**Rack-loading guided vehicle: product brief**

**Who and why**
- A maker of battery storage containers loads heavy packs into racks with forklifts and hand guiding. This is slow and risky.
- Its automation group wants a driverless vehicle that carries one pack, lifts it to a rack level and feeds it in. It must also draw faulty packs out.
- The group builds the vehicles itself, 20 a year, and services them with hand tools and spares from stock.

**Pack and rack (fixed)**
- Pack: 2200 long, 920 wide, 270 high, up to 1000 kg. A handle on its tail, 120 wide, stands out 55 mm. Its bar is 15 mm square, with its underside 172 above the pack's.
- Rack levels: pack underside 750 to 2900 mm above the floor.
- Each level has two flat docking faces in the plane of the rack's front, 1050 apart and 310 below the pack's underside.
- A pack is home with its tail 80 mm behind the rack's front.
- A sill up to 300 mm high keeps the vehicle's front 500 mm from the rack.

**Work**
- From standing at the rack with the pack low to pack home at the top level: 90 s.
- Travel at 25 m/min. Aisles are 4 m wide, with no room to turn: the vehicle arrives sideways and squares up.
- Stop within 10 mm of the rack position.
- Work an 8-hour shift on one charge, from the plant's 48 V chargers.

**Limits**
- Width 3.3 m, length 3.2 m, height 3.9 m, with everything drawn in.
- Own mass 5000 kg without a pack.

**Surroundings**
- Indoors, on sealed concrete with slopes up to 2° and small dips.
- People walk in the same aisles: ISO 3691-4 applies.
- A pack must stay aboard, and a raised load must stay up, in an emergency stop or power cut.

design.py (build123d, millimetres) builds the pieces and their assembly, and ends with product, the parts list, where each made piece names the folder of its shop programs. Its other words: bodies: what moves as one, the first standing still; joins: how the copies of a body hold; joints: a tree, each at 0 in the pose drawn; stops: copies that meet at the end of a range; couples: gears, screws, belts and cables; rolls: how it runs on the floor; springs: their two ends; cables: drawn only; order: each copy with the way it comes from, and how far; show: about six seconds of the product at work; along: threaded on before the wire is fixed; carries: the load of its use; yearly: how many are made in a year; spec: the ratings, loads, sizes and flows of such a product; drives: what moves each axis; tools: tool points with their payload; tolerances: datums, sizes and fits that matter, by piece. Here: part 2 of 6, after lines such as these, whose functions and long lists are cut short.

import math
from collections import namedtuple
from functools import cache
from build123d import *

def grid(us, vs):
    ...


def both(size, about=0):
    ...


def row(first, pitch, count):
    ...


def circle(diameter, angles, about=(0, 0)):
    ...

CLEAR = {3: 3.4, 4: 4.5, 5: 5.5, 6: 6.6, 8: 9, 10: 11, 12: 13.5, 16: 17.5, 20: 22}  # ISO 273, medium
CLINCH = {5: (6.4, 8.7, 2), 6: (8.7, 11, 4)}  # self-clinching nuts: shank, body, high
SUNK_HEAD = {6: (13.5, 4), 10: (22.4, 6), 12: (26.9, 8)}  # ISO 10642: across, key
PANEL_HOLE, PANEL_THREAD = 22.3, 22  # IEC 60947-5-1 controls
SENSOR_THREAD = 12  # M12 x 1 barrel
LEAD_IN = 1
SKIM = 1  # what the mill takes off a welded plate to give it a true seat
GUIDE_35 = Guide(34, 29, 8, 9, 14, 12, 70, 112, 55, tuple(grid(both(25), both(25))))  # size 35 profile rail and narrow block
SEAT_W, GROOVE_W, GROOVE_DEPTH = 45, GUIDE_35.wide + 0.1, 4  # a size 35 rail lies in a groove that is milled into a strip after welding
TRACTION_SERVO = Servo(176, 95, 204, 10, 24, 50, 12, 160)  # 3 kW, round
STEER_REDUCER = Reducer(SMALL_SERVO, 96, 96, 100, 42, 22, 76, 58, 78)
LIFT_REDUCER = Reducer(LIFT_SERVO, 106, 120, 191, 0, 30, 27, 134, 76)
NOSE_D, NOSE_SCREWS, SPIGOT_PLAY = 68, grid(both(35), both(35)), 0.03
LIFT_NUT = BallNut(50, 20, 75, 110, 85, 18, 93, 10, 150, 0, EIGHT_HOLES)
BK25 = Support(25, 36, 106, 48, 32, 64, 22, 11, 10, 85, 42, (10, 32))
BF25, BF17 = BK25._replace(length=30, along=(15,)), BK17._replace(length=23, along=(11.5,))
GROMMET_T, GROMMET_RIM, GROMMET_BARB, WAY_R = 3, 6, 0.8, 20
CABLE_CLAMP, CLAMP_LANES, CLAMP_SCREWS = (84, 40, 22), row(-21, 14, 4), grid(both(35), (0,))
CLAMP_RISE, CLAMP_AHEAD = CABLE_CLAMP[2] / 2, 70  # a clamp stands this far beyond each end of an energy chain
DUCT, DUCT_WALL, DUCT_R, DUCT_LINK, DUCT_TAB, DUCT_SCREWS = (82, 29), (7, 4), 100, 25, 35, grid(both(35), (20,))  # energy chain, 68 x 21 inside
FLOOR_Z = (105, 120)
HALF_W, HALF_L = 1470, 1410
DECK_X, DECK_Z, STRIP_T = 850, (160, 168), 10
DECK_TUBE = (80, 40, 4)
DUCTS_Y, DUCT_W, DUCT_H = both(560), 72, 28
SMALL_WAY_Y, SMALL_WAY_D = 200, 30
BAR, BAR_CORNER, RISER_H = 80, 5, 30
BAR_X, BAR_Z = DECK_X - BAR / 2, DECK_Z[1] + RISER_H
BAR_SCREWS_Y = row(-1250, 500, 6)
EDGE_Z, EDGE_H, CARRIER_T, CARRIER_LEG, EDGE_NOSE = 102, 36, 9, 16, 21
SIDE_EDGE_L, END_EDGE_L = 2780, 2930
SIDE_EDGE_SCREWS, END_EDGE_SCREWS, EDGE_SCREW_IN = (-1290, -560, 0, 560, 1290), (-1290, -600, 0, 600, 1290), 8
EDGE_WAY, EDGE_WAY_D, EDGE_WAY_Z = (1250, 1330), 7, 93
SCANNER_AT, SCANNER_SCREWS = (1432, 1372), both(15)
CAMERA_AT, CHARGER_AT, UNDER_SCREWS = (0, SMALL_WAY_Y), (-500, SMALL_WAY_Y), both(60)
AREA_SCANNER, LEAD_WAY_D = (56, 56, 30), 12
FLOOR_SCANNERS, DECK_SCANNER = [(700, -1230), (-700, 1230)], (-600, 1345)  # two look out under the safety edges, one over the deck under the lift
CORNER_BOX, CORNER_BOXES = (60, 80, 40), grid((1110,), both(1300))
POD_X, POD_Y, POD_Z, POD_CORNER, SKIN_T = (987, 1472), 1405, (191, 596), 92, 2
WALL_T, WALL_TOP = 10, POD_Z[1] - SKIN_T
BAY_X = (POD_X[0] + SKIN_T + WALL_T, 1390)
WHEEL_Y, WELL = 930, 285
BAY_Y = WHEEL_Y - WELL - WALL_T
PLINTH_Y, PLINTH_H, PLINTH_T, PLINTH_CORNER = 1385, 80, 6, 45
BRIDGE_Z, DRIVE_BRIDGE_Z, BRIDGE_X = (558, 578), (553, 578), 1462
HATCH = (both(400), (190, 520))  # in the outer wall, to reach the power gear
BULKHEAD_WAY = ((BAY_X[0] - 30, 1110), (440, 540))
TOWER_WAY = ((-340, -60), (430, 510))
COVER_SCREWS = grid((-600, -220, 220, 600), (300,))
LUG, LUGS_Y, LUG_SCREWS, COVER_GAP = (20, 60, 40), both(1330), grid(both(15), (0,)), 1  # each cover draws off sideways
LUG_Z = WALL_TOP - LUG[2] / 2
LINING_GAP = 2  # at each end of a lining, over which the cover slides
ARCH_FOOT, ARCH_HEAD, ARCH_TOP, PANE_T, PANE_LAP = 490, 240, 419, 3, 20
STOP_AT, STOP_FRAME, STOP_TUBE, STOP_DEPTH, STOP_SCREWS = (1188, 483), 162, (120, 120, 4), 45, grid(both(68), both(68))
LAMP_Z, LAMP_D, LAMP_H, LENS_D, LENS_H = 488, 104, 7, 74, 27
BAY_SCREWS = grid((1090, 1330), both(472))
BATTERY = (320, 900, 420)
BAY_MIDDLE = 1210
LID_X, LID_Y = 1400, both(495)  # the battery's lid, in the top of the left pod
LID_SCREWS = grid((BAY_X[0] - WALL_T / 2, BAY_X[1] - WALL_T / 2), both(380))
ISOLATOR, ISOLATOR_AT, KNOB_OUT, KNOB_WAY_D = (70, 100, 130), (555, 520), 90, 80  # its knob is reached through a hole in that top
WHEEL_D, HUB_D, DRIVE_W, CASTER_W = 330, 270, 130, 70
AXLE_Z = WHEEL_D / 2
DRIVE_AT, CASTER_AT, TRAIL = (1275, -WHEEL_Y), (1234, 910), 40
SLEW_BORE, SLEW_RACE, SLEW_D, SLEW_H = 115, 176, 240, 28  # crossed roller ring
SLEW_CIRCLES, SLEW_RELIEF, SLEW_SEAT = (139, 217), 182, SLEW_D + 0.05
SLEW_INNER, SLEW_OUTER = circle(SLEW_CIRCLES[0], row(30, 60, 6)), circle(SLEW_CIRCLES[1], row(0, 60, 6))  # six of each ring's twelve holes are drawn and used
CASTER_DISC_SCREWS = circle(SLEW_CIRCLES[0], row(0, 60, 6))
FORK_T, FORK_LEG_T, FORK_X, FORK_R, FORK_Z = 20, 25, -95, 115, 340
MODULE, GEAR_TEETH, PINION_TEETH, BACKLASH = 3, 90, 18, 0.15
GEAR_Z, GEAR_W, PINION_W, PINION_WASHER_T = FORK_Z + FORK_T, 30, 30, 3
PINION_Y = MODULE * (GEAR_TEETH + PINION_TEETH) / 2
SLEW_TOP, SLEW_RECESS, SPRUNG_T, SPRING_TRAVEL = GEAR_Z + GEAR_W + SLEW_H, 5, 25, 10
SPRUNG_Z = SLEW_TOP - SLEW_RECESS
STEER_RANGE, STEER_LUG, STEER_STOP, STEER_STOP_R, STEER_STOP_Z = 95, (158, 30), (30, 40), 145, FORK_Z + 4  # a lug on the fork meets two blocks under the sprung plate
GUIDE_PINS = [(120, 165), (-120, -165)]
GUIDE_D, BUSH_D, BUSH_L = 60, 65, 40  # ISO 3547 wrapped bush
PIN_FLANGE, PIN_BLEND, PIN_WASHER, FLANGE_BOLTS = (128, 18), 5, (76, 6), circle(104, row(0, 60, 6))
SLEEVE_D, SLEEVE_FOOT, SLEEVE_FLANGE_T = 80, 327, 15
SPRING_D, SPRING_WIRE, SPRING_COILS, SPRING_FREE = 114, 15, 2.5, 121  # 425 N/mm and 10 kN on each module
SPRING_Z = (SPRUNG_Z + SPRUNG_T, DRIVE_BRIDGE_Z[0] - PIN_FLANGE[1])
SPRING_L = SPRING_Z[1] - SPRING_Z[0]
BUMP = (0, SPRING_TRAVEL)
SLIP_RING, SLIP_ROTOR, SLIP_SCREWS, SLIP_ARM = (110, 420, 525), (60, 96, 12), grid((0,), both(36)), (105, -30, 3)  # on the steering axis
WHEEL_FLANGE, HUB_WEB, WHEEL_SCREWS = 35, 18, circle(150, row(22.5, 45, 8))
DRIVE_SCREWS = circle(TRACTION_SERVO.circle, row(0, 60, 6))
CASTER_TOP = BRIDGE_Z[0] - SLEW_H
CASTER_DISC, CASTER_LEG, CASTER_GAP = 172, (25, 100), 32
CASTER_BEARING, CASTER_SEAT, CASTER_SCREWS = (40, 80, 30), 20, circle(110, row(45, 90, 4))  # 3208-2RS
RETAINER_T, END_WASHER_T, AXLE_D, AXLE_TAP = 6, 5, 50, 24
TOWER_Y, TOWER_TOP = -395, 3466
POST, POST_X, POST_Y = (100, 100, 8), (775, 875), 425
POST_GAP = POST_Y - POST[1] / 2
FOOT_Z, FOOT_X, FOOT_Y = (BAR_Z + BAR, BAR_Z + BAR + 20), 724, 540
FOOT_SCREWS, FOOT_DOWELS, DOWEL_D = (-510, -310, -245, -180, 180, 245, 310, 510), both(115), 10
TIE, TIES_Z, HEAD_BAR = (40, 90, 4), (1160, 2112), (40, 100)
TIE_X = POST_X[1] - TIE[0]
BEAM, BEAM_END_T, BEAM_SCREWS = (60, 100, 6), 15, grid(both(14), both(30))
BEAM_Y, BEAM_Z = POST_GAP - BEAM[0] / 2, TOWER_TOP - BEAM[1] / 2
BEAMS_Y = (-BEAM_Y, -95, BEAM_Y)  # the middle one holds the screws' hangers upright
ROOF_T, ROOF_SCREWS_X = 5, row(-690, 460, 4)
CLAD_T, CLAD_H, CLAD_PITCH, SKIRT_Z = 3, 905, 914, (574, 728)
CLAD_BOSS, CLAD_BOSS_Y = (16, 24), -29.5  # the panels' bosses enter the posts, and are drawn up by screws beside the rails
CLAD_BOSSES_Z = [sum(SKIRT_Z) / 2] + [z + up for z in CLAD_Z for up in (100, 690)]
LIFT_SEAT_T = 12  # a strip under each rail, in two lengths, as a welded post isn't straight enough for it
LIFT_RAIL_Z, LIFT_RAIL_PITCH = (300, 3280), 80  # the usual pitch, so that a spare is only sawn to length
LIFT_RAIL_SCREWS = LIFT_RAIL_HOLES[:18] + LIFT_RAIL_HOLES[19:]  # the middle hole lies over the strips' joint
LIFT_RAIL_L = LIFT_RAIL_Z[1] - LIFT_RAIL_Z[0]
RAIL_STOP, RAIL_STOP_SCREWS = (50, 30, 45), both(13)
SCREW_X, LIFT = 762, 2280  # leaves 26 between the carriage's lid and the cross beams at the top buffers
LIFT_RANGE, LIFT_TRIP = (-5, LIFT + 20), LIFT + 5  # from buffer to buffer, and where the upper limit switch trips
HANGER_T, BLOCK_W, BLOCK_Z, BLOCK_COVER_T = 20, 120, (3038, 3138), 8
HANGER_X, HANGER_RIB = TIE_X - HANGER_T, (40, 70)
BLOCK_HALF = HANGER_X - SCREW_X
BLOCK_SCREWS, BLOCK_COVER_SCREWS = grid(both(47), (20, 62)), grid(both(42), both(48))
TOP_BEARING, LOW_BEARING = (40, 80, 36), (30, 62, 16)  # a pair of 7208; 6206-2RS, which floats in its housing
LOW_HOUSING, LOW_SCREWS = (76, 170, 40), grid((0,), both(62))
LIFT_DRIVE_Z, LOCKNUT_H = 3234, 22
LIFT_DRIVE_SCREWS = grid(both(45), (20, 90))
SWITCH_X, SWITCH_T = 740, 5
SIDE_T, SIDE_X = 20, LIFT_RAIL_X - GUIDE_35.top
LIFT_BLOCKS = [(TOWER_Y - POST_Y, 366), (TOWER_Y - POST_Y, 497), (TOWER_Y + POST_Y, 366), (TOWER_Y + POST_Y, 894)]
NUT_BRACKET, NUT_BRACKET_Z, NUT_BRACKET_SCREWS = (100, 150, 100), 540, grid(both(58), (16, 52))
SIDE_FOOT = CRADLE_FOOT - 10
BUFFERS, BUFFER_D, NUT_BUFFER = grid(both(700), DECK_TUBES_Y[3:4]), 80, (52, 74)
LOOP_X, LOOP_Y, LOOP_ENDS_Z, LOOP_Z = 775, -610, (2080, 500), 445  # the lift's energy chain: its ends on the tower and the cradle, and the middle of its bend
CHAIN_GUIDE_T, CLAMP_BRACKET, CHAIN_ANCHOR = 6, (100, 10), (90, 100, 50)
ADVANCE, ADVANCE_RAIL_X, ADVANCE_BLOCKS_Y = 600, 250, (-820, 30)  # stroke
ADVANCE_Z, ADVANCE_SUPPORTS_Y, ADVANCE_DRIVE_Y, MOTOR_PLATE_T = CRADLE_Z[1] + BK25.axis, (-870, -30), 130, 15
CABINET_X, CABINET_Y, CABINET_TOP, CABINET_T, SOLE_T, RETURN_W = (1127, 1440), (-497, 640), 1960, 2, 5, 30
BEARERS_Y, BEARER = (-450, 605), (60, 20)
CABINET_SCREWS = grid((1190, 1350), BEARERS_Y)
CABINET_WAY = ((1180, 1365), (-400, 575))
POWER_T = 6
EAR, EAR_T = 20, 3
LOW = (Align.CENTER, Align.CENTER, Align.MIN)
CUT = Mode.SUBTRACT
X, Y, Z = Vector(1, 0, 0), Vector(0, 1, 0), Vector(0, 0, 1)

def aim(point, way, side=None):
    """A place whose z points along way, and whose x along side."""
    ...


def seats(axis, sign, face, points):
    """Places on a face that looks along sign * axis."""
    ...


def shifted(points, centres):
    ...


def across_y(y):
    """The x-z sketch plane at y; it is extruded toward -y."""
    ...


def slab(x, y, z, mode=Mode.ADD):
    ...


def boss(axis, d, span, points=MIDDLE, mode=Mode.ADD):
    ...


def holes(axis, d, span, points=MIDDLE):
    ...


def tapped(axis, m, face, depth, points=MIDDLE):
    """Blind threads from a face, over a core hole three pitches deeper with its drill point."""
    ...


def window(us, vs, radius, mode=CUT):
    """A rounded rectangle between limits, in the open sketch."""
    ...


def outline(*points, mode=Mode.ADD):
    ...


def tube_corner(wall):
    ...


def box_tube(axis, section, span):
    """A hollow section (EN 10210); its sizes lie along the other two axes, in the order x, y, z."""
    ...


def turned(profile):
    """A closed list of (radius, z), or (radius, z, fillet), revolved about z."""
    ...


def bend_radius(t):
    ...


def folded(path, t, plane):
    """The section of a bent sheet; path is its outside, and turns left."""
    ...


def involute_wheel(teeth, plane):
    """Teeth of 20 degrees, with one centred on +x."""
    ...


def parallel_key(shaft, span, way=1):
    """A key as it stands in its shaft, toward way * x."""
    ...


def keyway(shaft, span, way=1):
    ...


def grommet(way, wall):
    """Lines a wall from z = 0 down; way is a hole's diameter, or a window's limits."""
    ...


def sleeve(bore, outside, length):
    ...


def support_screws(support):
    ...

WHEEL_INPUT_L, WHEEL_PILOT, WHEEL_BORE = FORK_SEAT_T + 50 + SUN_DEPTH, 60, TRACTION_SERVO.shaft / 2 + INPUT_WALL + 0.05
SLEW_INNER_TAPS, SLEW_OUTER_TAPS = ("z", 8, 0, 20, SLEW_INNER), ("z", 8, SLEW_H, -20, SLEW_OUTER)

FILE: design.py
def slew_race(play):
    r = SLEW_RACE / 2 + play
    return [(r, 0), (r, SLEW_H / 2 - 6), (r + 6, SLEW_H / 2), (r, SLEW_H / 2 + 6), (r, SLEW_H)]


def make_slewing_inner_ring():
    with BuildPart() as part:
        turned([(SLEW_BORE / 2, SLEW_H), (SLEW_BORE / 2, 0), *slew_race(0)])
        tapped(*SLEW_INNER_TAPS)
    return part.part


def make_slewing_outer_ring():
    with BuildPart() as part:
        turned([(SLEW_D / 2, SLEW_H), (SLEW_D / 2, 0), *slew_race(0.05)])
        tapped(*SLEW_OUTER_TAPS)
    return part.part


# ================================================================ Chassis

WAY_Z = (FLOOR_Z[1] + DECK_Z[0]) / 2
SCANNER_HOLES = [(SCANNER_AT[0] + u, end * SCANNER_AT[1]) for end in (-1, 1) for u in SCANNER_SCREWS]
END_EDGE_HOLES = grid(END_EDGE_SCREWS, both(HALF_L - EDGE_SCREW_IN))
LUG_HOLES = shifted(LUG_SCREWS, grid(LUGS_Y, (LUG_Z,)))
EDGE_TAP = 12


def ear_screws(size):
    return grid((0,), both(size[1] / 2 + EAR / 2))


def ears(*gear):
    return [p for size, places in gear for p in shifted(ear_screws(size), places)]


def make_deck_floor():
    with BuildPart() as part:
        slab(both(DECK_X), both(HALF_L), FLOOR_Z)
        holes("z", SMALL_WAY_D, FLOOR_Z, [CAMERA_AT, CHARGER_AT])
        holes("z", 6, FLOOR_Z, shifted(grid((0,), UNDER_SCREWS), [CAMERA_AT, CHARGER_AT]))
        holes("z", 5, FLOOR_Z, ears((AREA_SCANNER, FLOOR_SCANNERS)))
        holes("z", 18, FLOOR_Z, [DECK_SCANNER])
        tapped("z", 5, FLOOR_Z[0], 8, [p for p in END_EDGE_HOLES if abs(p[0]) < DECK_X])
    return part.part


def make_pod_floor():
    with BuildPart() as part:
        with BuildSketch(Plane.XY.offset(FLOOR_Z[0])) as plan:
            outline(*grid((DECK_X,), both(HALF_L)), (HALF_W, HALF_L), (HALF_W, -HALF_L))
            fillet(plan.vertices().group_by(Axis.X)[-1], 10)
            for y in both(WHEEL_Y):
                window((BAY_X[0], HALF_W + 50), both(WELL, y), 20)
        extrude(amount=FLOOR_Z[1] - FLOOR_Z[0])
        holes("z", 10, FLOOR_Z, BAY_SCREWS)
        holes("z", CLEAR[5], FLOOR_Z, SCANNER_HOLES)
        holes("z", 5, FLOOR_Z, ears((CORNER_BOX, CORNER_BOXES)))
        holes("z", 18, FLOOR_Z, grid(EDGE_WAY[:1], both(EDGE_WAY[1])))
        tapped("z", 5, FLOOR_Z[0], 8, [p for p in END_EDGE_HOLES if p[0] > DECK_X] + grid((HALF_W - EDGE_SCREW_IN,), SIDE_EDGE_SCREWS))
    return part.part


def make_deck_tube():
    top = DECK_TUBE[1] / 2
    with BuildPart() as part:
        box_tube("x", DECK_TUBE, both(DECK_X - STRIP_T))
        holes("z", 14, (top - DECK_TUBE[2], top), [(x, 0) for x, _ in BUFFERS])  # they vent the tube, and clear the buffers' studs
    return part.part


def make_outrigger():
    with BuildPart() as part:
        box_tube("x", DECK_TUBE, (0, BAY_X[0] - WALL_T - DECK_X))
    return part.part


def duct_mouths():
    """Notches for the two ducts, and holes for the leads under the deck."""
    for y in DUCTS_Y:
        window(both(DUCT_W / 2, y), (FLOOR_Z[1] - 10, FLOOR_Z[1] + DUCT_H), 4)
    with Locations(*grid(both(SMALL_WAY_Y), (WAY_Z - 2,))):
        SlotOverall(SMALL_WAY_D + 6, 16, mode=CUT)


def make_deck_strip():
    with BuildPart() as part:
        with BuildSketch(Plane.YZ):
            with Locations((0, WAY_Z)):
                Rectangle(2 * (HALF_L - STRIP_T), DECK_TUBE[1])
            duct_mouths()
        extrude(amount=STRIP_T)
    return part.part


def make_deck_fascia():
    with BuildPart() as part:
        Box(2 * DECK_X, STRIP_T, DECK_TUBE[1])
    return part.part


def make_deck_plate():
    with BuildPart() as part:
        slab(both(DECK_X), both(HALF_L), DECK_Z)
        holes("z", 10, DECK_Z, BUFFERS)
        holes("z", 5, DECK_Z, ears((AREA_SCANNER, [DECK_SCANNER])))
        holes("z", LEAD_WAY_D, DECK_Z, [DECK_SCANNER])
    return part.part


def make_riser():
    with BuildPart() as part:
        Box(BAR, 2 * HALF_L, RISER_H, align=LOW)
        holes("z", 12, (0, RISER_H), grid((0,), BAR_SCREWS_Y))
    return part.part


def make_deck_bar():
    with BuildPart() as part:
        Box(BAR, 2 * HALF_L, BAR, align=LOW)
        fillet(part.edges().filter_by(Axis.Y), BAR_CORNER)
        with Locations(*[(0, y, BAR) for y in BAR_SCREWS_Y]):
            CounterSinkHole(CLEAR[12] / 2, SUNK_HEAD[12][0] / 2, counter_sink_angle=90)
        tapped("z", 16, BAR, -28, [(0, TOWER_Y + y) for y in FOOT_SCREWS])
        holes("z", DOWEL_D, (0, BAR), [(0, TOWER_Y + y) for y in FOOT_DOWELS])
    return part.part


def make_pod_inner_wall():
    with BuildPart() as part:
        with BuildSketch(Plane.YZ):
            with Locations((0, (FLOOR_Z[1] + WALL_TOP) / 2)):
                Rectangle(2 * PLINTH_Y, WALL_TOP - FLOOR_Z[1])
            duct_mouths()
            window(*TOWER_WAY, WAY_R)
        extrude(amount=WALL_T)
        holes("x", 6, (0, WALL_T), COVER_SCREWS)
        holes("x", CLEAR[8], (0, WALL_T), LUG_HOLES)
        tapped("z", 5, WALL_TOP, -EDGE_TAP, [(WALL_T / 2, y) for _, y in LID_SCREWS[:2]])
    return part.part


def make_pod_outer_wall():
    with BuildPart() as part:
        with BuildSketch(Plane.YZ):
            with Locations((0, (FLOOR_Z[1] + WALL_TOP) / 2)):
                Rectangle(2 * BAY_Y, WALL_TOP - FLOOR_Z[1])
            window(*HATCH, 60)
        extrude(amount=WALL_T)
        holes("x", 5, (0, WALL_T), grid(both(ISOLATOR[1] / 2 + EAR / 2, ISOLATOR_AT[0]), ISOLATOR_AT[1:]))
        tapped("z", 5, WALL_TOP, -EDGE_TAP, [(WALL_T / 2, y) for _, y in LID_SCREWS[2:]])
    return part.part


def make_bulkhead():
    with BuildPart() as part:
        with BuildSketch(across_y(WALL_T / 2)):
            outline(*grid(BAY_X, (FLOOR_Z[1],)), *grid(BAY_X[::-1], (WALL_TOP,)))
            window(*BULKHEAD_WAY, WAY_R)
        extrude(amount=WALL_T)
    return part.part


def make_bulkhead_grommet():
    with BuildPart() as part:
        grommet(BULKHEAD_WAY, WALL_T)
        split(bisect_by=Plane.YZ.offset(BAY_X[0]))
    return part.part


def ring_grommet(way, wall):
    with BuildPart() as part:
        grommet(way, wall)
    return part.part


PLINTH_PATH = [(BAY_X[0], -PLINTH_Y), (BAY_X[1] - PLINTH_CORNER, -PLINTH_Y), (BAY_X[1], PLINTH_CORNER - PLINTH_Y), (BAY_X[1], -WHEEL_Y - WELL - WALL_T)]


def make_plinth():
    with BuildPart() as part:
        extrude(folded(PLINTH_PATH, PLINTH_T, Plane.XY), amount=PLINTH_H / 2, both=True)
    return part.part


def make_drive_bridge():
    with BuildPart() as part:
        slab((BAY_X[0] - DRIVE_AT[0], BRIDGE_X - DRIVE_AT[0]), both(WELL), DRIVE_BRIDGE_Z)
        holes("z", CLEAR[12], DRIVE_BRIDGE_Z, shifted(FLANGE_BOLTS, GUIDE_PINS))
    return part.part


def make_caster_bridge():
    with BuildPart() as part:
        slab((BAY_X[0] - CASTER_AT[0], BRIDGE_X - CASTER_AT[0]), both(WELL, WHEEL_Y - CASTER_AT[1]), BRIDGE_Z)
        holes("z", SLEW_RELIEF, BRIDGE_Z)
        holes("z", CLEAR[8], BRIDGE_Z, SLEW_OUTER)
    return part.part


def make_cabinet_bearer():
    with BuildPart() as part:
        slab((BAY_X[0], BAY_X[1] - WALL_T), both(BEARER[0] / 2), (-BEARER[1], 0))
        holes("z", 12, (-BEARER[1], 0), [(x, 0) for x, y in CABINET_SCREWS if y == BEARERS_Y[0]])
    return part.part


# ---- Safety edges: x runs outward from the floor's edge, z from the edge's middle

CARRIER_STEP = FLOOR_Z[0] - EDGE_Z
CARRIER_SECTION = [(-CARRIER_LEG, CARRIER_STEP - 4), (0, CARRIER_STEP - 4), (0, -EDGE_H / 2), (CARRIER_T, -EDGE_H / 2), (CARRIER_T, -13.4), (6.5, -13.4), (6.5, -14), (3, -14),
                   (3, 14), (6.5, 14), (6.5, 13.4), (CARRIER_T, 13.4), (CARRIER_T, EDGE_H / 2), (0, EDGE_H / 2), (0, CARRIER_STEP), (-CARRIER_LEG, CARRIER_STEP)]


def edge_carrier(length, screws, lead):
    with BuildPart() as part:
        with BuildSketch(Plane.XZ):
            outline(*CARRIER_SECTION)
        extrude(amount=length / 2, both=True)
        holes("z", CLEAR[6], both(EDGE_H), grid((-EDGE_SCREW_IN,), screws))
        holes("x", EDGE_WAY_D, (0, 3), grid(both(lead), (EDGE_WAY_Z - EDGE_Z,)))
    return part.part


def make_side_edge_carrier():
    return edge_carrier(SIDE_EDGE_L, SIDE_EDGE_SCREWS, EDGE_WAY[1])


def make_end_edge_carrier():
    return edge_carrier(END_EDGE_L, END_EDGE_SCREWS, EDGE_WAY[0])


def safety_edge(length):
    foot = [(CARRIER_T, 13.4), (6.5, 13.4), (6.5, 14), (3, 13), (3, -13), (6.5, -14), (6.5, -13.4), (CARRIER_T, -13.4)]
    with BuildPart() as part:
        with BuildSketch(Plane.XZ):
            with Locations((CARRIER_T, 0)):
                Ellipse(EDGE_NOSE, EDGE_H / 2 - 1)
                Rectangle(2 * EDGE_NOSE, 2 * EDGE_H, align=(Align.MAX, Align.CENTER), mode=CUT)
            outline(*foot)
        extrude(amount=length / 2, both=True)
    return part.part


# ================================================================ Pod covers

SKIN_PATH = [(POD_X[0], -POD_Y), (POD_X[1] - POD_CORNER, -POD_Y), (POD_X[1], POD_CORNER - POD_Y), (POD_X[1], POD_Y - POD_CORNER), (POD_X[1] - POD_CORNER, POD_Y), (POD_X[0], POD_Y)]
LAMP_SEATS = [aim((POD_X[1] - POD_CORNER / 2, end * (POD_Y - POD_CORNER / 2), LAMP_Z), X + Y * end, Z) for end in (-1, 1)]
STOP_SEATS = [aim((STOP_AT[0], end * POD_Y, STOP_AT[1]), Y * end) for end in (-1, 1)]


def arch(y, lap):
    """The wheel window's outline, grown by lap."""
    top = ARCH_TOP + lap
    return [(y - ARCH_FOOT / 2 - lap, POD_Z[0]), (y + ARCH_FOOT / 2 + lap, POD_Z[0]), (y + ARCH_HEAD / 2 + lap, top), (y - ARCH_HEAD / 2 - lap, top)]


def make_pod_skin():
    with BuildPart() as part:
        extrude(folded(SKIN_PATH, SKIN_T, Plane.XY.offset(POD_Z[0])), amount=WALL_TOP - POD_Z[0], dir=Z)
        with BuildSketch(Plane.YZ.offset(POD_X[1])):
            for y in both(WHEEL_Y):
                outline(*arch(y, 0))
        extrude(amount=-SKIN_T, mode=CUT)
        with BuildSketch(*STOP_SEATS):
            RectangleRounded(STOP_TUBE[0] + 2, STOP_TUBE[1] + 2, 6)
            with Locations(*STOP_SCREWS):
                Circle(CLINCH[6][0] / 2)
        extrude(amount=-SKIN_T, mode=CUT)
        with Locations(*LAMP_SEATS):
            Cylinder(PANEL_HOLE / 2, 4 * SKIN_T, mode=CUT)
    return part.part


def pod_top(cabinet):
    with BuildPart() as part:
        with BuildSketch() as plan:
            outline(*SKIN_PATH)
            fillet([v for v in plan.vertices() if v.X > POD_X[0] + 1], bend_radius(SKIN_T) + SKIN_T)
            if cabinet:
                window((POD_X[0] - 10, CABINET_X[1] + COVER_GAP), (CABINET_Y[0] - COVER_GAP, CABINET_Y[1] + COVER_GAP), 6)
            else:
                window((POD_X[0] - 10, LID_X + COVER_GAP), both(LID_Y[1] + COVER_GAP), 6)
                with Locations((BAY_X[1] - WALL_T - KNOB_OUT, ISOLATOR_AT[0])):
                    Circle(KNOB_WAY_D / 2, mode=CUT)
        extrude(amount=SKIN_T)
    return part.part


def make_cabinet_deck():
    with BuildPart() as part:
        with BuildSketch() as plan:
            outline(*grid((POD_X[0],), CABINET_Y), *grid((CABINET_X[1],), CABINET_Y[::-1]))
            fillet(plan.vertices().group_by(Axis.X)[-1], 6 - COVER_GAP)
            window(*CABINET_WAY, WAY_R)
        extrude(amount=SKIN_T)
        holes("z", CLEAR[12], (0, SKIN_T), CABINET_SCREWS)
    return part.part


def make_battery_lid():
    with BuildPart() as part:
        with BuildSketch() as plan:
            outline(*grid((POD_X[0],), LID_Y), *grid((LID_X,), LID_Y[::-1]))
            fillet(plan.vertices().group_by(Axis.X)[-1], 6 - COVER_GAP)
        extrude(amount=SKIN_T)
        holes("z", 7, (0, SKIN_T), LID_SCREWS)
    return part.part


def make_cover_lug():
    with BuildPart() as part:
        Box(*LUG, align=(Align.MIN, Align.CENTER, Align.CENTER))
        holes("x", 6, (0, LUG[0]), LUG_SCREWS)
    return part.part


def make_right_pod_top():
    return pod_top(True)


def make_left_pod_top():
    return pod_top(False)


def pod_lining(cabinet):
    with BuildPart() as part:
        with BuildSketch(Plane.YZ):
            with Locations((0, (POD_Z[0] + WALL_TOP) / 2)):
                Rectangle(2 * (POD_Y - SKIN_T - LINING_GAP), WALL_TOP - POD_Z[0])
            if cabinet:
                window(*TOWER_WAY, WAY_R)
        extrude(amount=SKIN_T)
        holes("x", CLEAR[6] + 1.4, (0, SKIN_T), COVER_SCREWS + LUG_HOLES)
    return part.part


def make_right_pod_lining():
    return pod_lining(True)


def make_left_pod_lining():
    return pod_lining(False)


def make_wheel_window():
    with BuildPart() as part:
        with BuildSketch(Plane.YZ):
            outline(*arch(0, PANE_LAP))
        extrude(amount=PANE_T)
    return part.part


def make_stop_frame():
    opening = STOP_TUBE[0] - 2 * STOP_TUBE[2]
    with BuildPart() as part:
        with BuildSketch():
            RectangleRounded(STOP_FRAME, STOP_FRAME, 8)
            RectangleRounded(opening, opening, 2, mode=CUT)
        extrude(amount=SKIN_T)
        holes("z", CLEAR[6], (0, SKIN_T), STOP_SCREWS)
    return part.part


def make_stop_well():
    with BuildPart() as part:
        box_tube("z", STOP_TUBE, (-STOP_DEPTH, 0))
    return part.part


def make_stop_back():
    with BuildPart() as part:
        with BuildSketch():
            RectangleRounded(*STOP_TUBE[:2], tube_corner(STOP_TUBE[2]))
            Circle(PANEL_HOLE / 2, mode=CUT)
        extrude(amount=-SKIN_T)
    return part.part


# ---- Controls: the panel's face is z = 0, and a barrel passes through it into the contact block

BARREL_L, CONTACT_L = 16, 45
BARREL = [(0, -BARREL_L), (PANEL_THREAD / 2, -BARREL_L), (PANEL_THREAD / 2, 0)]


def make_stop_button():
    with BuildPart() as part:
        turned([*BARREL, (15, 0), (15, 30), (23, 30), (23, 48), (0, 48)])
        fillet(part.edges().group_by(Axis.Z)[-1], 6)
    return part.part


def make_push_button():
    with BuildPart() as part:
        turned([*BARREL, (16, 0), (16, 10), (12, 10), (12, 14), (0, 14)])
    return part.part


def rotary_switch(d, high):
    with BuildPart() as part:
        turned([*BARREL, (d / 2, 0), (d / 2, high), (0, high)])
        slab(both(3.5), both(d / 2 - 2), (high, high + 14))
    return part.part


def make_contact_block():
    with BuildPart() as part:
        slab(both(15), both(20), (-CONTACT_L, 0))
        holes("z", PANEL_THREAD, (-BARREL_L, 0))
    return part.part


def make_lamp_base():
    with BuildPart() as part:
        turned([*BARREL, (LAMP_D / 2, 0), (LAMP_D / 2 - 2, LAMP_H - 3), (LENS_D / 2 + 3, LAMP_H), (0, LAMP_H)])
    return part.part


def make_lamp_lens():
    with BuildPart() as part:
        with BuildSketch(Plane.XZ):
            Ellipse(LENS_D / 2, LENS_H)
            Rectangle(LENS_D, LENS_D, align=Align.MIN, mode=Mode.INTERSECT)
        revolve(axis=Axis.Z)
    return part.part


SCANNER_TAPS = ("z", 5, 0, 12, grid(SCANNER_SCREWS, (0,)))


def make_scanner():
    with BuildPart() as part:
        with BuildSketch():
            RectangleRounded(56, 56, 12)
        extrude(amount=30)
        turned([(0, 30), (24, 30), (26, 56), (26, 62), (22, 65), (0, 65)])
        tapped(*SCANNER_TAPS)
    return part.part


def eared(size):
    """A case on a base with an ear at each end."""
    wide, high, deep = size
    slab(both(wide / 2), both(high / 2 + EAR), (0, EAR_T))
    slab(both(wide / 2), both(high / 2), (0, deep))


def make_area_scanner():
    deep = AREA_SCANNER[2]
    with BuildPart() as part:
        eared(AREA_SCANNER)
        turned([(0, deep), (24, deep), (26, deep + 26), (26, deep + 32), (22, deep + 35), (0, deep + 35)])
        holes("z", CLEAR[5], (0, EAR_T), ear_screws(AREA_SCANNER))
    return part.part


def make_isolator():
    """Its knob, with a padlock's hole, points toward +x."""
    top = ISOLATOR[0] / 2
    with BuildPart() as part:
        eared(ISOLATOR)
        boss("x", 60, (top, top + 10), [(0, KNOB_OUT)])
        slab((top, top + 34), both(7), both(28, KNOB_OUT))
        holes("y", 8, both(7), [(top + 24, KNOB_OUT + 16)])
        holes("z", CLEAR[5], (0, EAR_T), ear_screws(ISOLATOR))
    return part.part


def make_code_camera():
    with BuildPart() as part:
        eared((70, 2 * UNDER_SCREWS[1] - EAR, 30))
        boss("z", 44, (30, 36))
        holes("z", CLEAR[6], (0, EAR_T), grid((0,), UNDER_SCREWS))
    return part.part


def make_charge_contacts():
    with BuildPart() as part:
        eared((200, 2 * UNDER_SCREWS[1] - EAR, 40))
        for x in both(55):
            slab(both(30, x), both(40), (40, 48))
        holes("z", CLEAR[6], (0, EAR_T), grid((0,), UNDER_SCREWS))
    return part.part


def make_battery():
    wide, long, high = BATTERY
    with BuildPart() as part:
        Box(*BATTERY, align=LOW)
        fillet(part.edges().filter_by(Axis.Z), 10)
        slab(both(wide / 2 - 15), both(long / 2 + 40), (0, POWER_T))
        slab(both(70), (-long / 2 - 25, -long / 2), (high - 140, high - 60))
        holes("z", CLEAR[10], (0, POWER_T), shifted(BAY_SCREWS, [(-BAY_MIDDLE, 0)]))
    return part.part


# ================================================================ Drive modules and casters; the origin is on the floor, on the steering axis


def make_fork_plate():
    with BuildPart() as part:
        with BuildSketch() as plan:
            Rectangle(-2 * FORK_X, 2 * FORK_R)
            chamfer(plan.vertices().group_by(Axis.X)[-1], 50)
            chamfer(plan.vertices().group_by(Axis.X)[0], 12)  # these corners pass the pinion's washer
            Rectangle(STEER_LUG[1], STEER_LUG[0], align=(Align.CENTER, Align.MAX))
            window((FORK_X - 30, 20), both(18), 15)  # the motor's cable leaves the slip ring here
        extrude(amount=FORK_T)
        holes("z", CLEAR[8], (0, FORK_T), SLEW_INNER)
        holes("z", CLEAR[6], (0, FORK_T), SLIP_SCREWS)
    return part.part


FORK_SKIM_Y, FORK_CLAMP_HOLES = FORK_R + 5, grid(row(-90, 60, 4), (FORK_R + 25,))


def make_fork_leg():
    """After welding it lies on the motor's seat, and is faced and bored in one set-up, so that motor and reducer share an axis."""
    with BuildPart() as part:
        with BuildSketch():
            Circle(FORK_R)
            Rectangle(2 * FORK_R, FORK_Z - AXLE_Z, align=(Align.CENTER, Align.MIN))
        extrude(amount=FORK_LEG_T)
        slab(both(FORK_R), (-FORK_R, FORK_SKIM_Y), (FORK_LEG_T - SKIM, FORK_LEG_T), CUT)
        holes("z", CLEAR[8], (0, FORK_LEG_T), FORK_CLAMP_HOLES)
        holes("z", TRACTION_SERVO.pilot, (0, FORK_LEG_T))
        holes("z", CLEAR[10], (0, FORK_LEG_T), DRIVE_SCREWS)
    return part.part


SLIP_TAPS = ("z", 6, GEAR_Z, SLIP_ROTOR[2], SLIP_SCREWS)
SLIP_ARM_AT = circle(2 * SLIP_ARM[0], SLIP_ARM[1:2])[0]
SLIP_OUTLET, SLIP_INLET = (-20, 0, FORK_Z + FORK_T / 2), (-SLIP_RING[0] / 2, 0, 500)


def make_slip_ring():
    """The stator rides on its rotor; a thin arm keeps it from turning."""
    d, low, high = SLIP_RING
    reach, angle, t = SLIP_ARM
    with BuildPart() as part:
        boss("z", d, (low, high))
        with BuildSketch(Plane.XY.offset(SPRING_Z[0])):
            Rectangle(reach + 10, 20, rotation=angle, align=(Align.MIN, Align.CENTER))
        extrude(amount=t)
        holes("z", SLIP_ROTOR[0] + 0.1, (low, high - 9.95))
        holes("z", CLEAR[6], (SPRING_Z[0], SPRING_Z[0] + t), [SLIP_ARM_AT])
    return part.part


def make_slip_ring_rotor():
    d, flange, t = SLIP_ROTOR
    with BuildPart() as part:
        boss("z", d, (GEAR_Z, SLIP_RING[2] - 10))
        boss("z", flange, (GEAR_Z, GEAR_Z + t))
        slab((SLIP_OUTLET[0], 8), both(14), (FORK_Z + 1, GEAR_Z))
        holes("z", 6, (GEAR_Z, GEAR_Z + t), SLIP_SCREWS)
    return part.part


def make_steering_stop():
    with BuildPart() as part:
        Box(*STEER_STOP, SPRUNG_Z - STEER_STOP_Z, align=LOW)
    return part.part


GEAR_R, PINION_R = (MODULE * (teeth + 2) / 2 for teeth in (GEAR_TEETH, PINION_TEETH))
GEAR_PILOT = SLEW_BORE / 2 - 0.04
GEAR_BLANK = [(50, 0), (GEAR_R, 0), (GEAR_R, GEAR_W - 2), (89, GEAR_W - 2), (85, GEAR_W), (GEAR_PILOT, GEAR_W), (GEAR_PILOT, GEAR_W + 3), (GEAR_PILOT - LEAD_IN, GEAR_W + 4), (50, GEAR_W + 4)]
PINION_BORE = STEER_REDUCER.shaft / 2
PINION_BLANK = [(PINION_BORE + 0.5, 0), (PINION_R, 0), (PINION_R, PINION_W), (PINION_BORE + 0.5, PINION_W), (PINION_BORE, PINION_W - 0.5), (PINION_BORE, 0.5)]


def make_steering_gear():
    with BuildPart() as part:
        turned([(min(r, GEAR_R - 3 * MODULE), z) for r, z in GEAR_BLANK])
        extrude(involute_wheel(GEAR_TEETH, Plane.XY) - Face(Wire.make_circle(GEAR_R - 4 * MODULE)), amount=GEAR_W - 2, dir=Z)
        holes("z", CLEAR[8], (0, GEAR_W), SLEW_INNER)
    return part.part


def make_steering_pinion():
    with BuildPart() as part:
        extrude(involute_wheel(PINION_TEETH, Plane.XY), amount=PINION_W, dir=Z)
        holes("z", 2 * PINION_BORE, (0, PINION_W))
        chamfer([e for e in part.edges().filter_by(GeomType.CIRCLE) if e.radius < PINION_BORE + 1], 0.5)
        keyway(STEER_REDUCER.shaft, (0, PINION_W))
    return part.part


def make_pinion_washer():
    return sleeve(CLEAR[8], 32, PINION_WASHER_T)


def make_sprung_plate():
    """The slewing ring's recess and the reducer's bore are cut in one set-up: they give the gears their centres."""
    with BuildPart() as part:
        with BuildSketch() as plan:
            outline((-186, -232), (-50, -232), (186, -60), (186, 232), (-60, 232), (-186, 125))
            fillet(plan.vertices(), 20)
        extrude(amount=SPRUNG_T)
        holes("z", SLEW_RELIEF, (0, SPRUNG_T))
        holes("z", SLEW_SEAT, (0, SLEW_RECESS))
        holes("z", NOSE_D, (0, SPRUNG_T), [(0, PINION_Y)])
        holes("z", CLEAR[8], (0, SPRUNG_T), SLEW_OUTER + shifted(NOSE_SCREWS, [(0, PINION_Y)]))
        holes("z", SLEEVE_D + 0.5, (0, SPRUNG_T), GUIDE_PINS)
        holes("z", 10, (0, SPRUNG_T), shifted(FLANGE_BOLTS, GUIDE_PINS))
        holes("z", 6, (0, SPRUNG_T), [SLIP_ARM_AT])
    return part.part


# Sleeves and pins are drawn at their height above the floor
SLEEVE_FLANGE_Z, SLEEVE_MOUTH = (SPRUNG_Z - SLEEVE_FLANGE_T, SPRUNG_Z), 3
BUSHES_Z = (SLEEVE_FOOT, SPRING_Z[1] - SPRING_TRAVEL - PIN_BLEND - BUSH_L)
PIN_FOOT, PIN_TOP, PIN_R = SLEEVE_FOOT - SPRING_TRAVEL, DRIVE_BRIDGE_Z[0], GUIDE_D / 2 - 0.04
GUIDE_PIN_PROFILE = [(0, PIN_FOOT), (PIN_R - LEAD_IN, PIN_FOOT), (PIN_R, PIN_FOOT + LEAD_IN), (PIN_R, SPRING_Z[1], PIN_BLEND), (PIN_FLANGE[0] / 2, SPRING_Z[1]), (PIN_FLANGE[0] / 2, PIN_TOP), (0, PIN_TOP)]


def sleeve_profile(bump):
    """bump: how far it can rise before it meets the pin's flange."""
    bore, r, flange, top = BUSH_D / 2, SLEEVE_D / 2, PIN_FLANGE[0] / 2, SPRING_Z[1] - bump
    low, high = SLEEVE_FLANGE_Z
    return [(bore + 0.5, SLEEVE_FOOT), (r, SLEEVE_FOOT), (r, low), (flange, low), (flange, high), (r, high), (r, top - LEAD_IN), (r - LEAD_IN, top),
            (bore + SLEEVE_MOUTH, top), (bore, top - SLEEVE_MOUTH), (bore, SLEEVE_FOOT + 0.5)]


def guide_sleeve(bump):
    with BuildPart() as part:
        turned(sleeve_profile(bump))
        holes("z", CLEAR[10], SLEEVE_FLANGE_Z, FLANGE_BOLTS)
    return part.part


def make_stop_sleeve():
    return guide_sleeve(BUMP[0])


def make_guide_sleeve():
    return guide_sleeve(BUMP[1])


def make_suspension_spring():
    return sleeve(SPRING_D - 2 * SPRING_WIRE, SPRING_D, SPRING_L)


def make_guide_pin():
    with BuildPart() as part:
        turned(GUIDE_PIN_PROFILE)
        holes("z", 12, (SPRING_Z[1], PIN_TOP), FLANGE_BOLTS)
        tapped("z", 12, PIN_FOOT, AXLE_TAP)
    return part.part


def make_guide_pin_washer():
    return sleeve(CLEAR[12], *PIN_WASHER)


HUB_R, HUB_RIM, HUB_LAND, HUB_BLEND, HUB_DRAFT = HUB_D / 2, 116, 16, 5, 1.5  # cast wheel centres
WEB_Z, CASTER_FACE = DRIVE_W / 2 + WHEEL_FLANGE, CASTER_SEAT + CASTER_BEARING[2]
Centre = namedtuple("Centre", "rim web boss boss_r boss_slope")  # three spans along z
DRIVE_CENTRE = Centre((0, DRIVE_W), (WEB_Z + 2, WEB_Z + HUB_WEB - 2), (WEB_Z, WEB_Z + HUB_WEB), 98, 60)
CASTER_CENTRE = Centre((0, CASTER_W), both(8, CASTER_W / 2), (CASTER_SEAT - 6, CASTER_FACE), 72, 15)


def cast_face(centre, side):
    """The face that stays as cast, from the rim to the boss; side 0 is the lower one."""
    rim, web, boss_end = (span[side] for span in centre[:3])
    return [(HUB_RIM + abs(rim - web) * math.tan(math.radians(HUB_DRAFT)), rim), (HUB_RIM, web, HUB_BLEND), (centre.boss_r, web, HUB_BLEND),
            (centre.boss_r - abs(boss_end - web) * math.tan(math.radians(centre.boss_slope)), boss_end)]

def hub_profile(centre, bore):
    """A narrower land at one end is the lathe's grip, and the tread's lead-in."""
    wide = centre.rim[1]
    tread = [(HUB_R - 2, 0), (HUB_R - 2, HUB_LAND), (HUB_R, HUB_LAND + 2), (HUB_R, wide - LEAD_IN), (HUB_R - LEAD_IN, wide)]
    return tread + cast_face(centre, 1) + bore + cast_face(centre, 0)[::-1]


DRIVE_HUB_PROFILE = hub_profile(DRIVE_CENTRE, [(WHEEL_PILOT / 2, WEB_Z + HUB_WEB), (WHEEL_PILOT / 2, WEB_Z + LEAD_IN), (WHEEL_PILOT / 2 + LEAD_IN, WEB_Z)])
CASTER_HUB_PROFILE = hub_profile(CASTER_CENTRE, [(CASTER_BEARING[1] / 2 + LEAD_IN, CASTER_FACE), (CASTER_BEARING[1] / 2, CASTER_FACE - LEAD_IN), (CASTER_BEARING[1] / 2, CASTER_SEAT), (35, CASTER_SEAT), (35, CASTER_CENTRE.boss[0])])


def make_drive_hub():
    with BuildPart() as part:
        turned(DRIVE_HUB_PROFILE)
        holes("z", CLEAR[12], (WEB_Z, WEB_Z + HUB_WEB), WHEEL_SCREWS)
    return part.part


def make_caster_hub():
    with BuildPart() as part:
        turned(CASTER_HUB_PROFILE)
        tapped("z", 8, CASTER_FACE, -16, CASTER_SCREWS)
    return part.part


def tyre(width):
    with BuildPart() as part:
        boss("z", WHEEL_D, (0, width))
        chamfer(part.edges().filter_by(GeomType.CIRCLE), 5)
        holes("z", HUB_D + 0.3, (0, width))
    return part.part


def make_bearing_retainer():
    with BuildPart() as part:
        boss("z", 134, (0, RETAINER_T))
        holes("z", 70, (0, RETAINER_T))
        holes("z", CLEAR[8], (0, RETAINER_T), CASTER_SCREWS)
    return part.part


def make_caster_disc():
    with BuildPart() as part:
        boss("z", CASTER_DISC, (-FORK_T, 0))
        holes("z", CLEAR[8], (-FORK_T, 0), CASTER_DISC_SCREWS)
    return part.part


def make_caster_leg():
    """A plate whose foot trails the swivel; the origin is on the axle."""
    top, r = CASTER_TOP - FORK_T - AXLE_Z, CASTER_LEG[1] / 2
    with BuildPart() as part:
        with BuildSketch():
            Circle(r)
            outline((-r, 0), (r, 0), (75 - TRAIL, top), (-75 - TRAIL, top))
            Circle(AXLE_D / 2 + 0.2, mode=CUT)
        extrude(amount=CASTER_LEG[0] / 2, both=True)
    return part.part


AXLE_SHOULDER, AXLE_END = CASTER_GAP + CASTER_SEAT, CASTER_GAP + CASTER_FACE
AXLE_HALF = [(AXLE_D / 2, AXLE_SHOULDER), (CASTER_BEARING[0] / 2, AXLE_SHOULDER), (CASTER_BEARING[0] / 2, AXLE_END - LEAD_IN), (CASTER_BEARING[0] / 2 - LEAD_IN, AXLE_END), (0, AXLE_END)]
AXLE_PROFILE = [(r, -z) for r, z in AXLE_HALF[::-1]] + AXLE_HALF


def make_caster_axle():
    with BuildPart() as part:
        turned(AXLE_PROFILE)
        for end in (-1, 1):
            tapped("z", 12, end * AXLE_END, -end * AXLE_TAP)
    return part.part


def make_end_washer():
    return sleeve(CLEAR[12], AXLE_D, END_WASHER_T)


# ================================================================ Portal; the right tower, about the portal's middle

POST_MID = sum(POST_X) / 2
RAIL_STOP_Z = LIFT_RAIL_Z[1] + RAIL_STOP[1] / 2
BEAM_HOLES = shifted(BEAM_SCREWS, grid(BEAMS_Y, (0,)))


def make_post():
    half, wall = POST[0] / 2, POST[2]
    with BuildPart() as part:
        box_tube("z", POST, (FOOT_Z[1], TOWER_TOP))
        holes("x", 8, (-half, wall - half), [(0, LIFT_RAIL_Z[0] + z) for z in LIFT_RAIL_SCREWS] + grid(RAIL_STOP_SCREWS, (RAIL_STOP_Z,)))
        holes("x", CLAD_BOSS[0] + 1, (half - wall, half), grid((CLAD_BOSS_Y,), CLAD_BOSSES_Z))
        with Locations(*seats("x", -1, -half, grid((CLAD_BOSS_Y,), CLAD_BOSSES_Z))):
            CounterSinkHole(CLEAR[6] / 2, SUNK_HEAD[6][0] / 2, wall, counter_sink_angle=90)
    return part.part


def rail_seat(thick, length, places):
    """Along y from 0, with its groove's floor on z = 0. The groove and the threads are cut after welding."""
    back = GROOVE_DEPTH - thick
    with BuildPart() as part:
        slab(both(SEAT_W / 2), (0, length), (back, GROOVE_DEPTH))
        slab(both(GROOVE_W / 2), (0, length), (0, GROOVE_DEPTH), CUT)
        holes("z", GUIDE_35.m, (back, 0), grid((0,), places))
    return part.part


def make_lift_rail_seat():
    return rail_seat(LIFT_SEAT_T, LIFT_RAIL_L / 2, [y for y in LIFT_RAIL_SCREWS if y < LIFT_RAIL_L / 2])


def make_cladding_boss():
    with BuildPart() as part:
        boss("z", CLAD_BOSS[0], (0, CLAD_BOSS[1]))
        tapped("z", 6, CLAD_BOSS[1], -16)
    return part.part


def make_tower_foot():
    with BuildPart() as part:
        with BuildSketch(Plane.XY.offset(FOOT_Z[0])):
            window((POST_X[0] - 10, POST_X[1] + 10), both(FOOT_Y), 10, Mode.ADD)
            window((FOOT_X, POST_X[1]), both(LOW_HOUSING[1] / 2 + 10), 10, Mode.ADD)
        extrude(amount=FOOT_Z[1] - FOOT_Z[0])
        holes("z", CLEAR[16], FOOT_Z, grid((BAR_X,), FOOT_SCREWS))
        holes("z", DOWEL_D, FOOT_Z, grid((BAR_X,), FOOT_DOWELS))
        holes("z", 12, FOOT_Z, shifted(LOW_SCREWS, [(SCREW_X, 0)]))
    return part.part


def make_tower_tie():
    with BuildPart() as part:
        box_tube("y", TIE, both(POST_GAP))
    return part.part


def make_tower_head():
    with BuildPart() as part:
        Box(HEAD_BAR[0], 2 * POST_GAP, HEAD_BAR[1])
        with Locations(*seats("x", 1, HEAD_BAR[0] / 2, BEAM_HOLES)):
            CounterSinkHole(CLEAR[10] / 2, SUNK_HEAD[10][0] / 2, counter_sink_angle=90)
    return part.part


BLOCK_HOLES, LIFT_DRIVE_HOLES = shifted(BLOCK_SCREWS, [(0, BLOCK_Z[0])]), shifted(LIFT_DRIVE_SCREWS, [(0, LIFT_DRIVE_Z)])


def make_screw_hanger():
    with BuildPart() as part:
        slab((0, HANGER_T), both(BLOCK_W / 2), (BLOCK_Z[0], TOWER_TOP - 10))
        holes("x", CLEAR[12], (0, HANGER_T), BLOCK_HOLES)
        holes("x", CLEAR[10], (0, HANGER_T), LIFT_DRIVE_HOLES)
    return part.part


def make_hanger_rib():
    with BuildPart() as part:
        slab((0, HANGER_RIB[0]), both(HANGER_RIB[1] / 2), (BLOCK_Z[0], BEAM_Z - HEAD_BAR[1] / 2))
    return part.part


LOOP_SPAN = 2 * DUCT_R + DUCT[1]
END_TAPS = DUCT_SCREWS + shifted(CLAMP_SCREWS, [(0, CLAMP_AHEAD)])


# On these three, an energy chain ends at the origin and its cables go on toward +y
def make_chain_guide():
    """It also keeps the hanging leg from swinging toward the screw."""
    with BuildPart() as part:
        with BuildSketch():
            window((-CABLE_CLAMP[0] / 2, TIE_X - LOOP_X), (LOOP_Z - LOOP_ENDS_Z[0], CLAMP_BRACKET[0]), 3, Mode.ADD)
        extrude(amount=-CHAIN_GUIDE_T)
        holes("z", 6, (-CHAIN_GUIDE_T, 0), END_TAPS)
    return part.part


def make_clamp_bracket():
    long, t = CLAMP_BRACKET
    with BuildPart() as part:
        slab((-CABLE_CLAMP[0] / 2, LOOP_X - SIDE_X - SKIM), (0, long), (-t, 0))
        holes("z", 6, (-t, 0), END_TAPS)
    return part.part


def make_chain_anchor():
    wide, long, high = CHAIN_ANCHOR
    with BuildPart() as part:
        slab(both(wide / 2), (0, long), (-high, 0))
        tapped("z", 6, 0, -EDGE_TAP, END_TAPS)
    return part.part


def make_cross_beam():
    top = BEAM[1] / 2
    with BuildPart() as part:
        box_tube("x", BEAM, both(TIE_X - BEAM_END_T))
        holes("z", 5, (top - BEAM[2], top), grid(ROOF_SCREWS_X, (0,)))
    return part.part


def make_beam_end():
    with BuildPart() as part:
        with BuildSketch():
            RectangleRounded(*BEAM[:2], tube_corner(BEAM[2]))
        extrude(amount=BEAM_END_T)
        holes("z", 10, (0, BEAM_END_T), BEAM_SCREWS)
    return part.part


CLAD_Y = POST_Y + POST[1] / 2
ROOF_SCREWS = grid(ROOF_SCREWS_X, BEAMS_Y)


def make_roof():
    with BuildPart() as part:
        Box(2 * (POST_X[1] + CLAD_T), 2 * CLAD_Y, ROOF_T, align=LOW)
        holes("z", 7, (0, ROOF_T), ROOF_SCREWS)
    return part.part


def make_cladding_panel():
    with BuildPart() as part:
        slab((0, CLAD_T), both(CLAD_Y), (0, CLAD_H))
    return part.part


def make_cladding_skirt():
    with BuildPart() as part:
        slab((0, CLAD_T), both(CLAD_Y), (0, SKIRT_Z[1] - SKIRT_Z[0]))
    return part.part


def make_rail_stop():
    with BuildPart() as part:
        Box(*RAIL_STOP, align=LOW)
        holes("z", CLEAR[8], (0, RAIL_STOP[2]), grid(RAIL_STOP_SCREWS, (0,)))
    return part.part


def make_switch_bracket():
    with BuildPart() as part:
        with BuildSketch():
            window((-16, 60), both(16), 5, Mode.ADD)
            Circle(SENSOR_THREAD / 2, mode=CUT)
        extrude(amount=SWITCH_T)
    return part.part


SENSOR_SPAN = (-18, 26)  # a limit switch is set 2 clear of the runner block that it senses


def make_sensor():
    """A threaded barrel with its lock nut, which seats on z = 0."""
    with BuildPart() as part:
        boss("z", SENSOR_THREAD, SENSOR_SPAN)
        with BuildSketch():
            RegularPolygon(8.5, 6, major_radius=False)
        extrude(amount=4)
    return part.part


BLOCK_H, BLOCK_BORE, COVER_BORE, LOW_BORE = BLOCK_Z[1] - BLOCK_Z[0], LIFT_NUT.screw + 6, TOP_BEARING[1] - 14, LOW_BEARING[1] - 8
BLOCK_TAP, BLOCK_COVER_TAP, LOW_SEAT, LOW_FLOAT = 23, 14, LOW_BEARING[1] + 0.03, 4
BLOCK_RELIEF = 3  # under the bearings' seat, so that its shoulder carries the outer ring alone


def make_bearing_block():
    with BuildPart() as part:
        Box(2 * BLOCK_HALF, BLOCK_W, BLOCK_H, align=LOW)
        holes("z", BLOCK_BORE, (0, BLOCK_H))
        holes("z", COVER_BORE, (BLOCK_H - TOP_BEARING[2] - BLOCK_RELIEF, BLOCK_H))
        holes("z", TOP_BEARING[1], (BLOCK_H - TOP_BEARING[2], BLOCK_H))
        chamfer(part.edges().filter_by(GeomType.CIRCLE).group_by(Axis.Z)[-1], LEAD_IN)
        tapped("z", 6, BLOCK_H, -BLOCK_COVER_TAP, BLOCK_COVER_SCREWS)
        tapped("x", 12, BLOCK_HALF, -BLOCK_TAP, BLOCK_SCREWS)
    return part.part


def make_bearing_cover():
    with BuildPart() as part:
        Box(2 * BLOCK_HALF, BLOCK_W, BLOCK_COVER_T, align=LOW)
        holes("z", COVER_BORE, (0, BLOCK_COVER_T))
        holes("z", CLEAR[6], (0, BLOCK_COVER_T), BLOCK_COVER_SCREWS)
    return part.part


def make_foot_bearing_housing():
    high = LOW_HOUSING[2]
    with BuildPart() as part:
        Box(*LOW_HOUSING, align=LOW)
        holes("z", LOW_BORE, (0, high))
        holes("z", LOW_SEAT, (high - LOW_BEARING[2] - 2 * LOW_FLOAT, high))
        chamfer(part.edges().filter_by(GeomType.CIRCLE).group_by(Axis.Z)[-1], LEAD_IN)
        holes("z", CLEAR[12], (0, high), LOW_SCREWS)
    return part.part


LOW_BEARING_Z = FOOT_Z[1] + LOW_HOUSING[2] - LOW_BEARING[2] - LOW_FLOAT
TOP_BEARING_Z = BLOCK_Z[1] - TOP_BEARING[2]
LIFT_SCREW_TOP = LIFT_DRIVE_Z - LIFT_REDUCER.reach - 3
LOCK_THREAD = (BLOCK_Z[1], BLOCK_Z[1] + LOCKNUT_H + 4)


def make_lift_screw():
    with BuildPart() as part:
        boss("z", LOW_BEARING[0] + 0.015, (LOW_BEARING_Z - 4, TOP_BEARING_Z))  # m5 journal
        boss("z", LOW_BEARING[0] + 8, (LOW_BEARING_Z + LOW_BEARING[2], TOP_BEARING_Z))
        boss("z", LIFT_REDUCER.shaft, (TOP_BEARING_Z, LIFT_SCREW_TOP))
        parallel_key(LIFT_REDUCER.shaft, (LIFT_SCREW_TOP - 34, LIFT_SCREW_TOP - 2), -1)
        boss("z", LIFT_NUT.screw, (LOW_BEARING_Z + LOW_BEARING[2] + 3 * LOW_FLOAT, TOP_BEARING_Z))
        boss("z", TOP_BEARING[0], (TOP_BEARING_Z, LOCK_THREAD[1]))
    return part.part


def make_locknut():
    with BuildPart() as part:
        turned([(TOP_BEARING[0] / 2, 0), (26, 0), (29, 3), (29, LOCKNUT_H), (TOP_BEARING[0] / 2, LOCKNUT_H)])
        with PolarLocations(29, 4):
            Box(5, 6, 3 * LOCKNUT_H, mode=CUT)
    return part.part


BUFFER_H = SIDE_FOOT + LIFT_RANGE[0] - DECK_Z[1]
LIFT_NUT_Z = NUT_BRACKET_Z + NUT_BRACKET[2]
NUT_BUFFER_H = BLOCK_Z[0] - LIFT_RANGE[1] - LIFT_NUT_Z - LIFT_NUT.thick


def make_buffer():
    with BuildPart() as part:
        turned([(0, -12), (5, -12), (5, 0), (BUFFER_D / 2, 0), (BUFFER_D / 2 - 4, BUFFER_H), (0, BUFFER_H)])
    return part.part


# ================================================================ Cradle

INNER_X = SIDE_X + SKIM - SIDE_T
LIFT_NUT_TAP, NUT_BRACKET_TAP, DRIVER_TAP = 20, 24, 19
LIFT_BLOCK_HOLES = shifted(GUIDE_35.screws, LIFT_BLOCKS)
NUT_BRACKET_HOLES = shifted(NUT_BRACKET_SCREWS, [(TOWER_Y, NUT_BRACKET_Z)])
ADVANCE_BLOCKS = grid(both(ADVANCE_RAIL_X), ADVANCE_BLOCKS_Y)
ADVANCE_SUPPORT_HOLES = [p for support, y in zip((BF25, BK25), ADVANCE_SUPPORTS_Y) for p in shifted(support_screws(support), [(0, y)])]
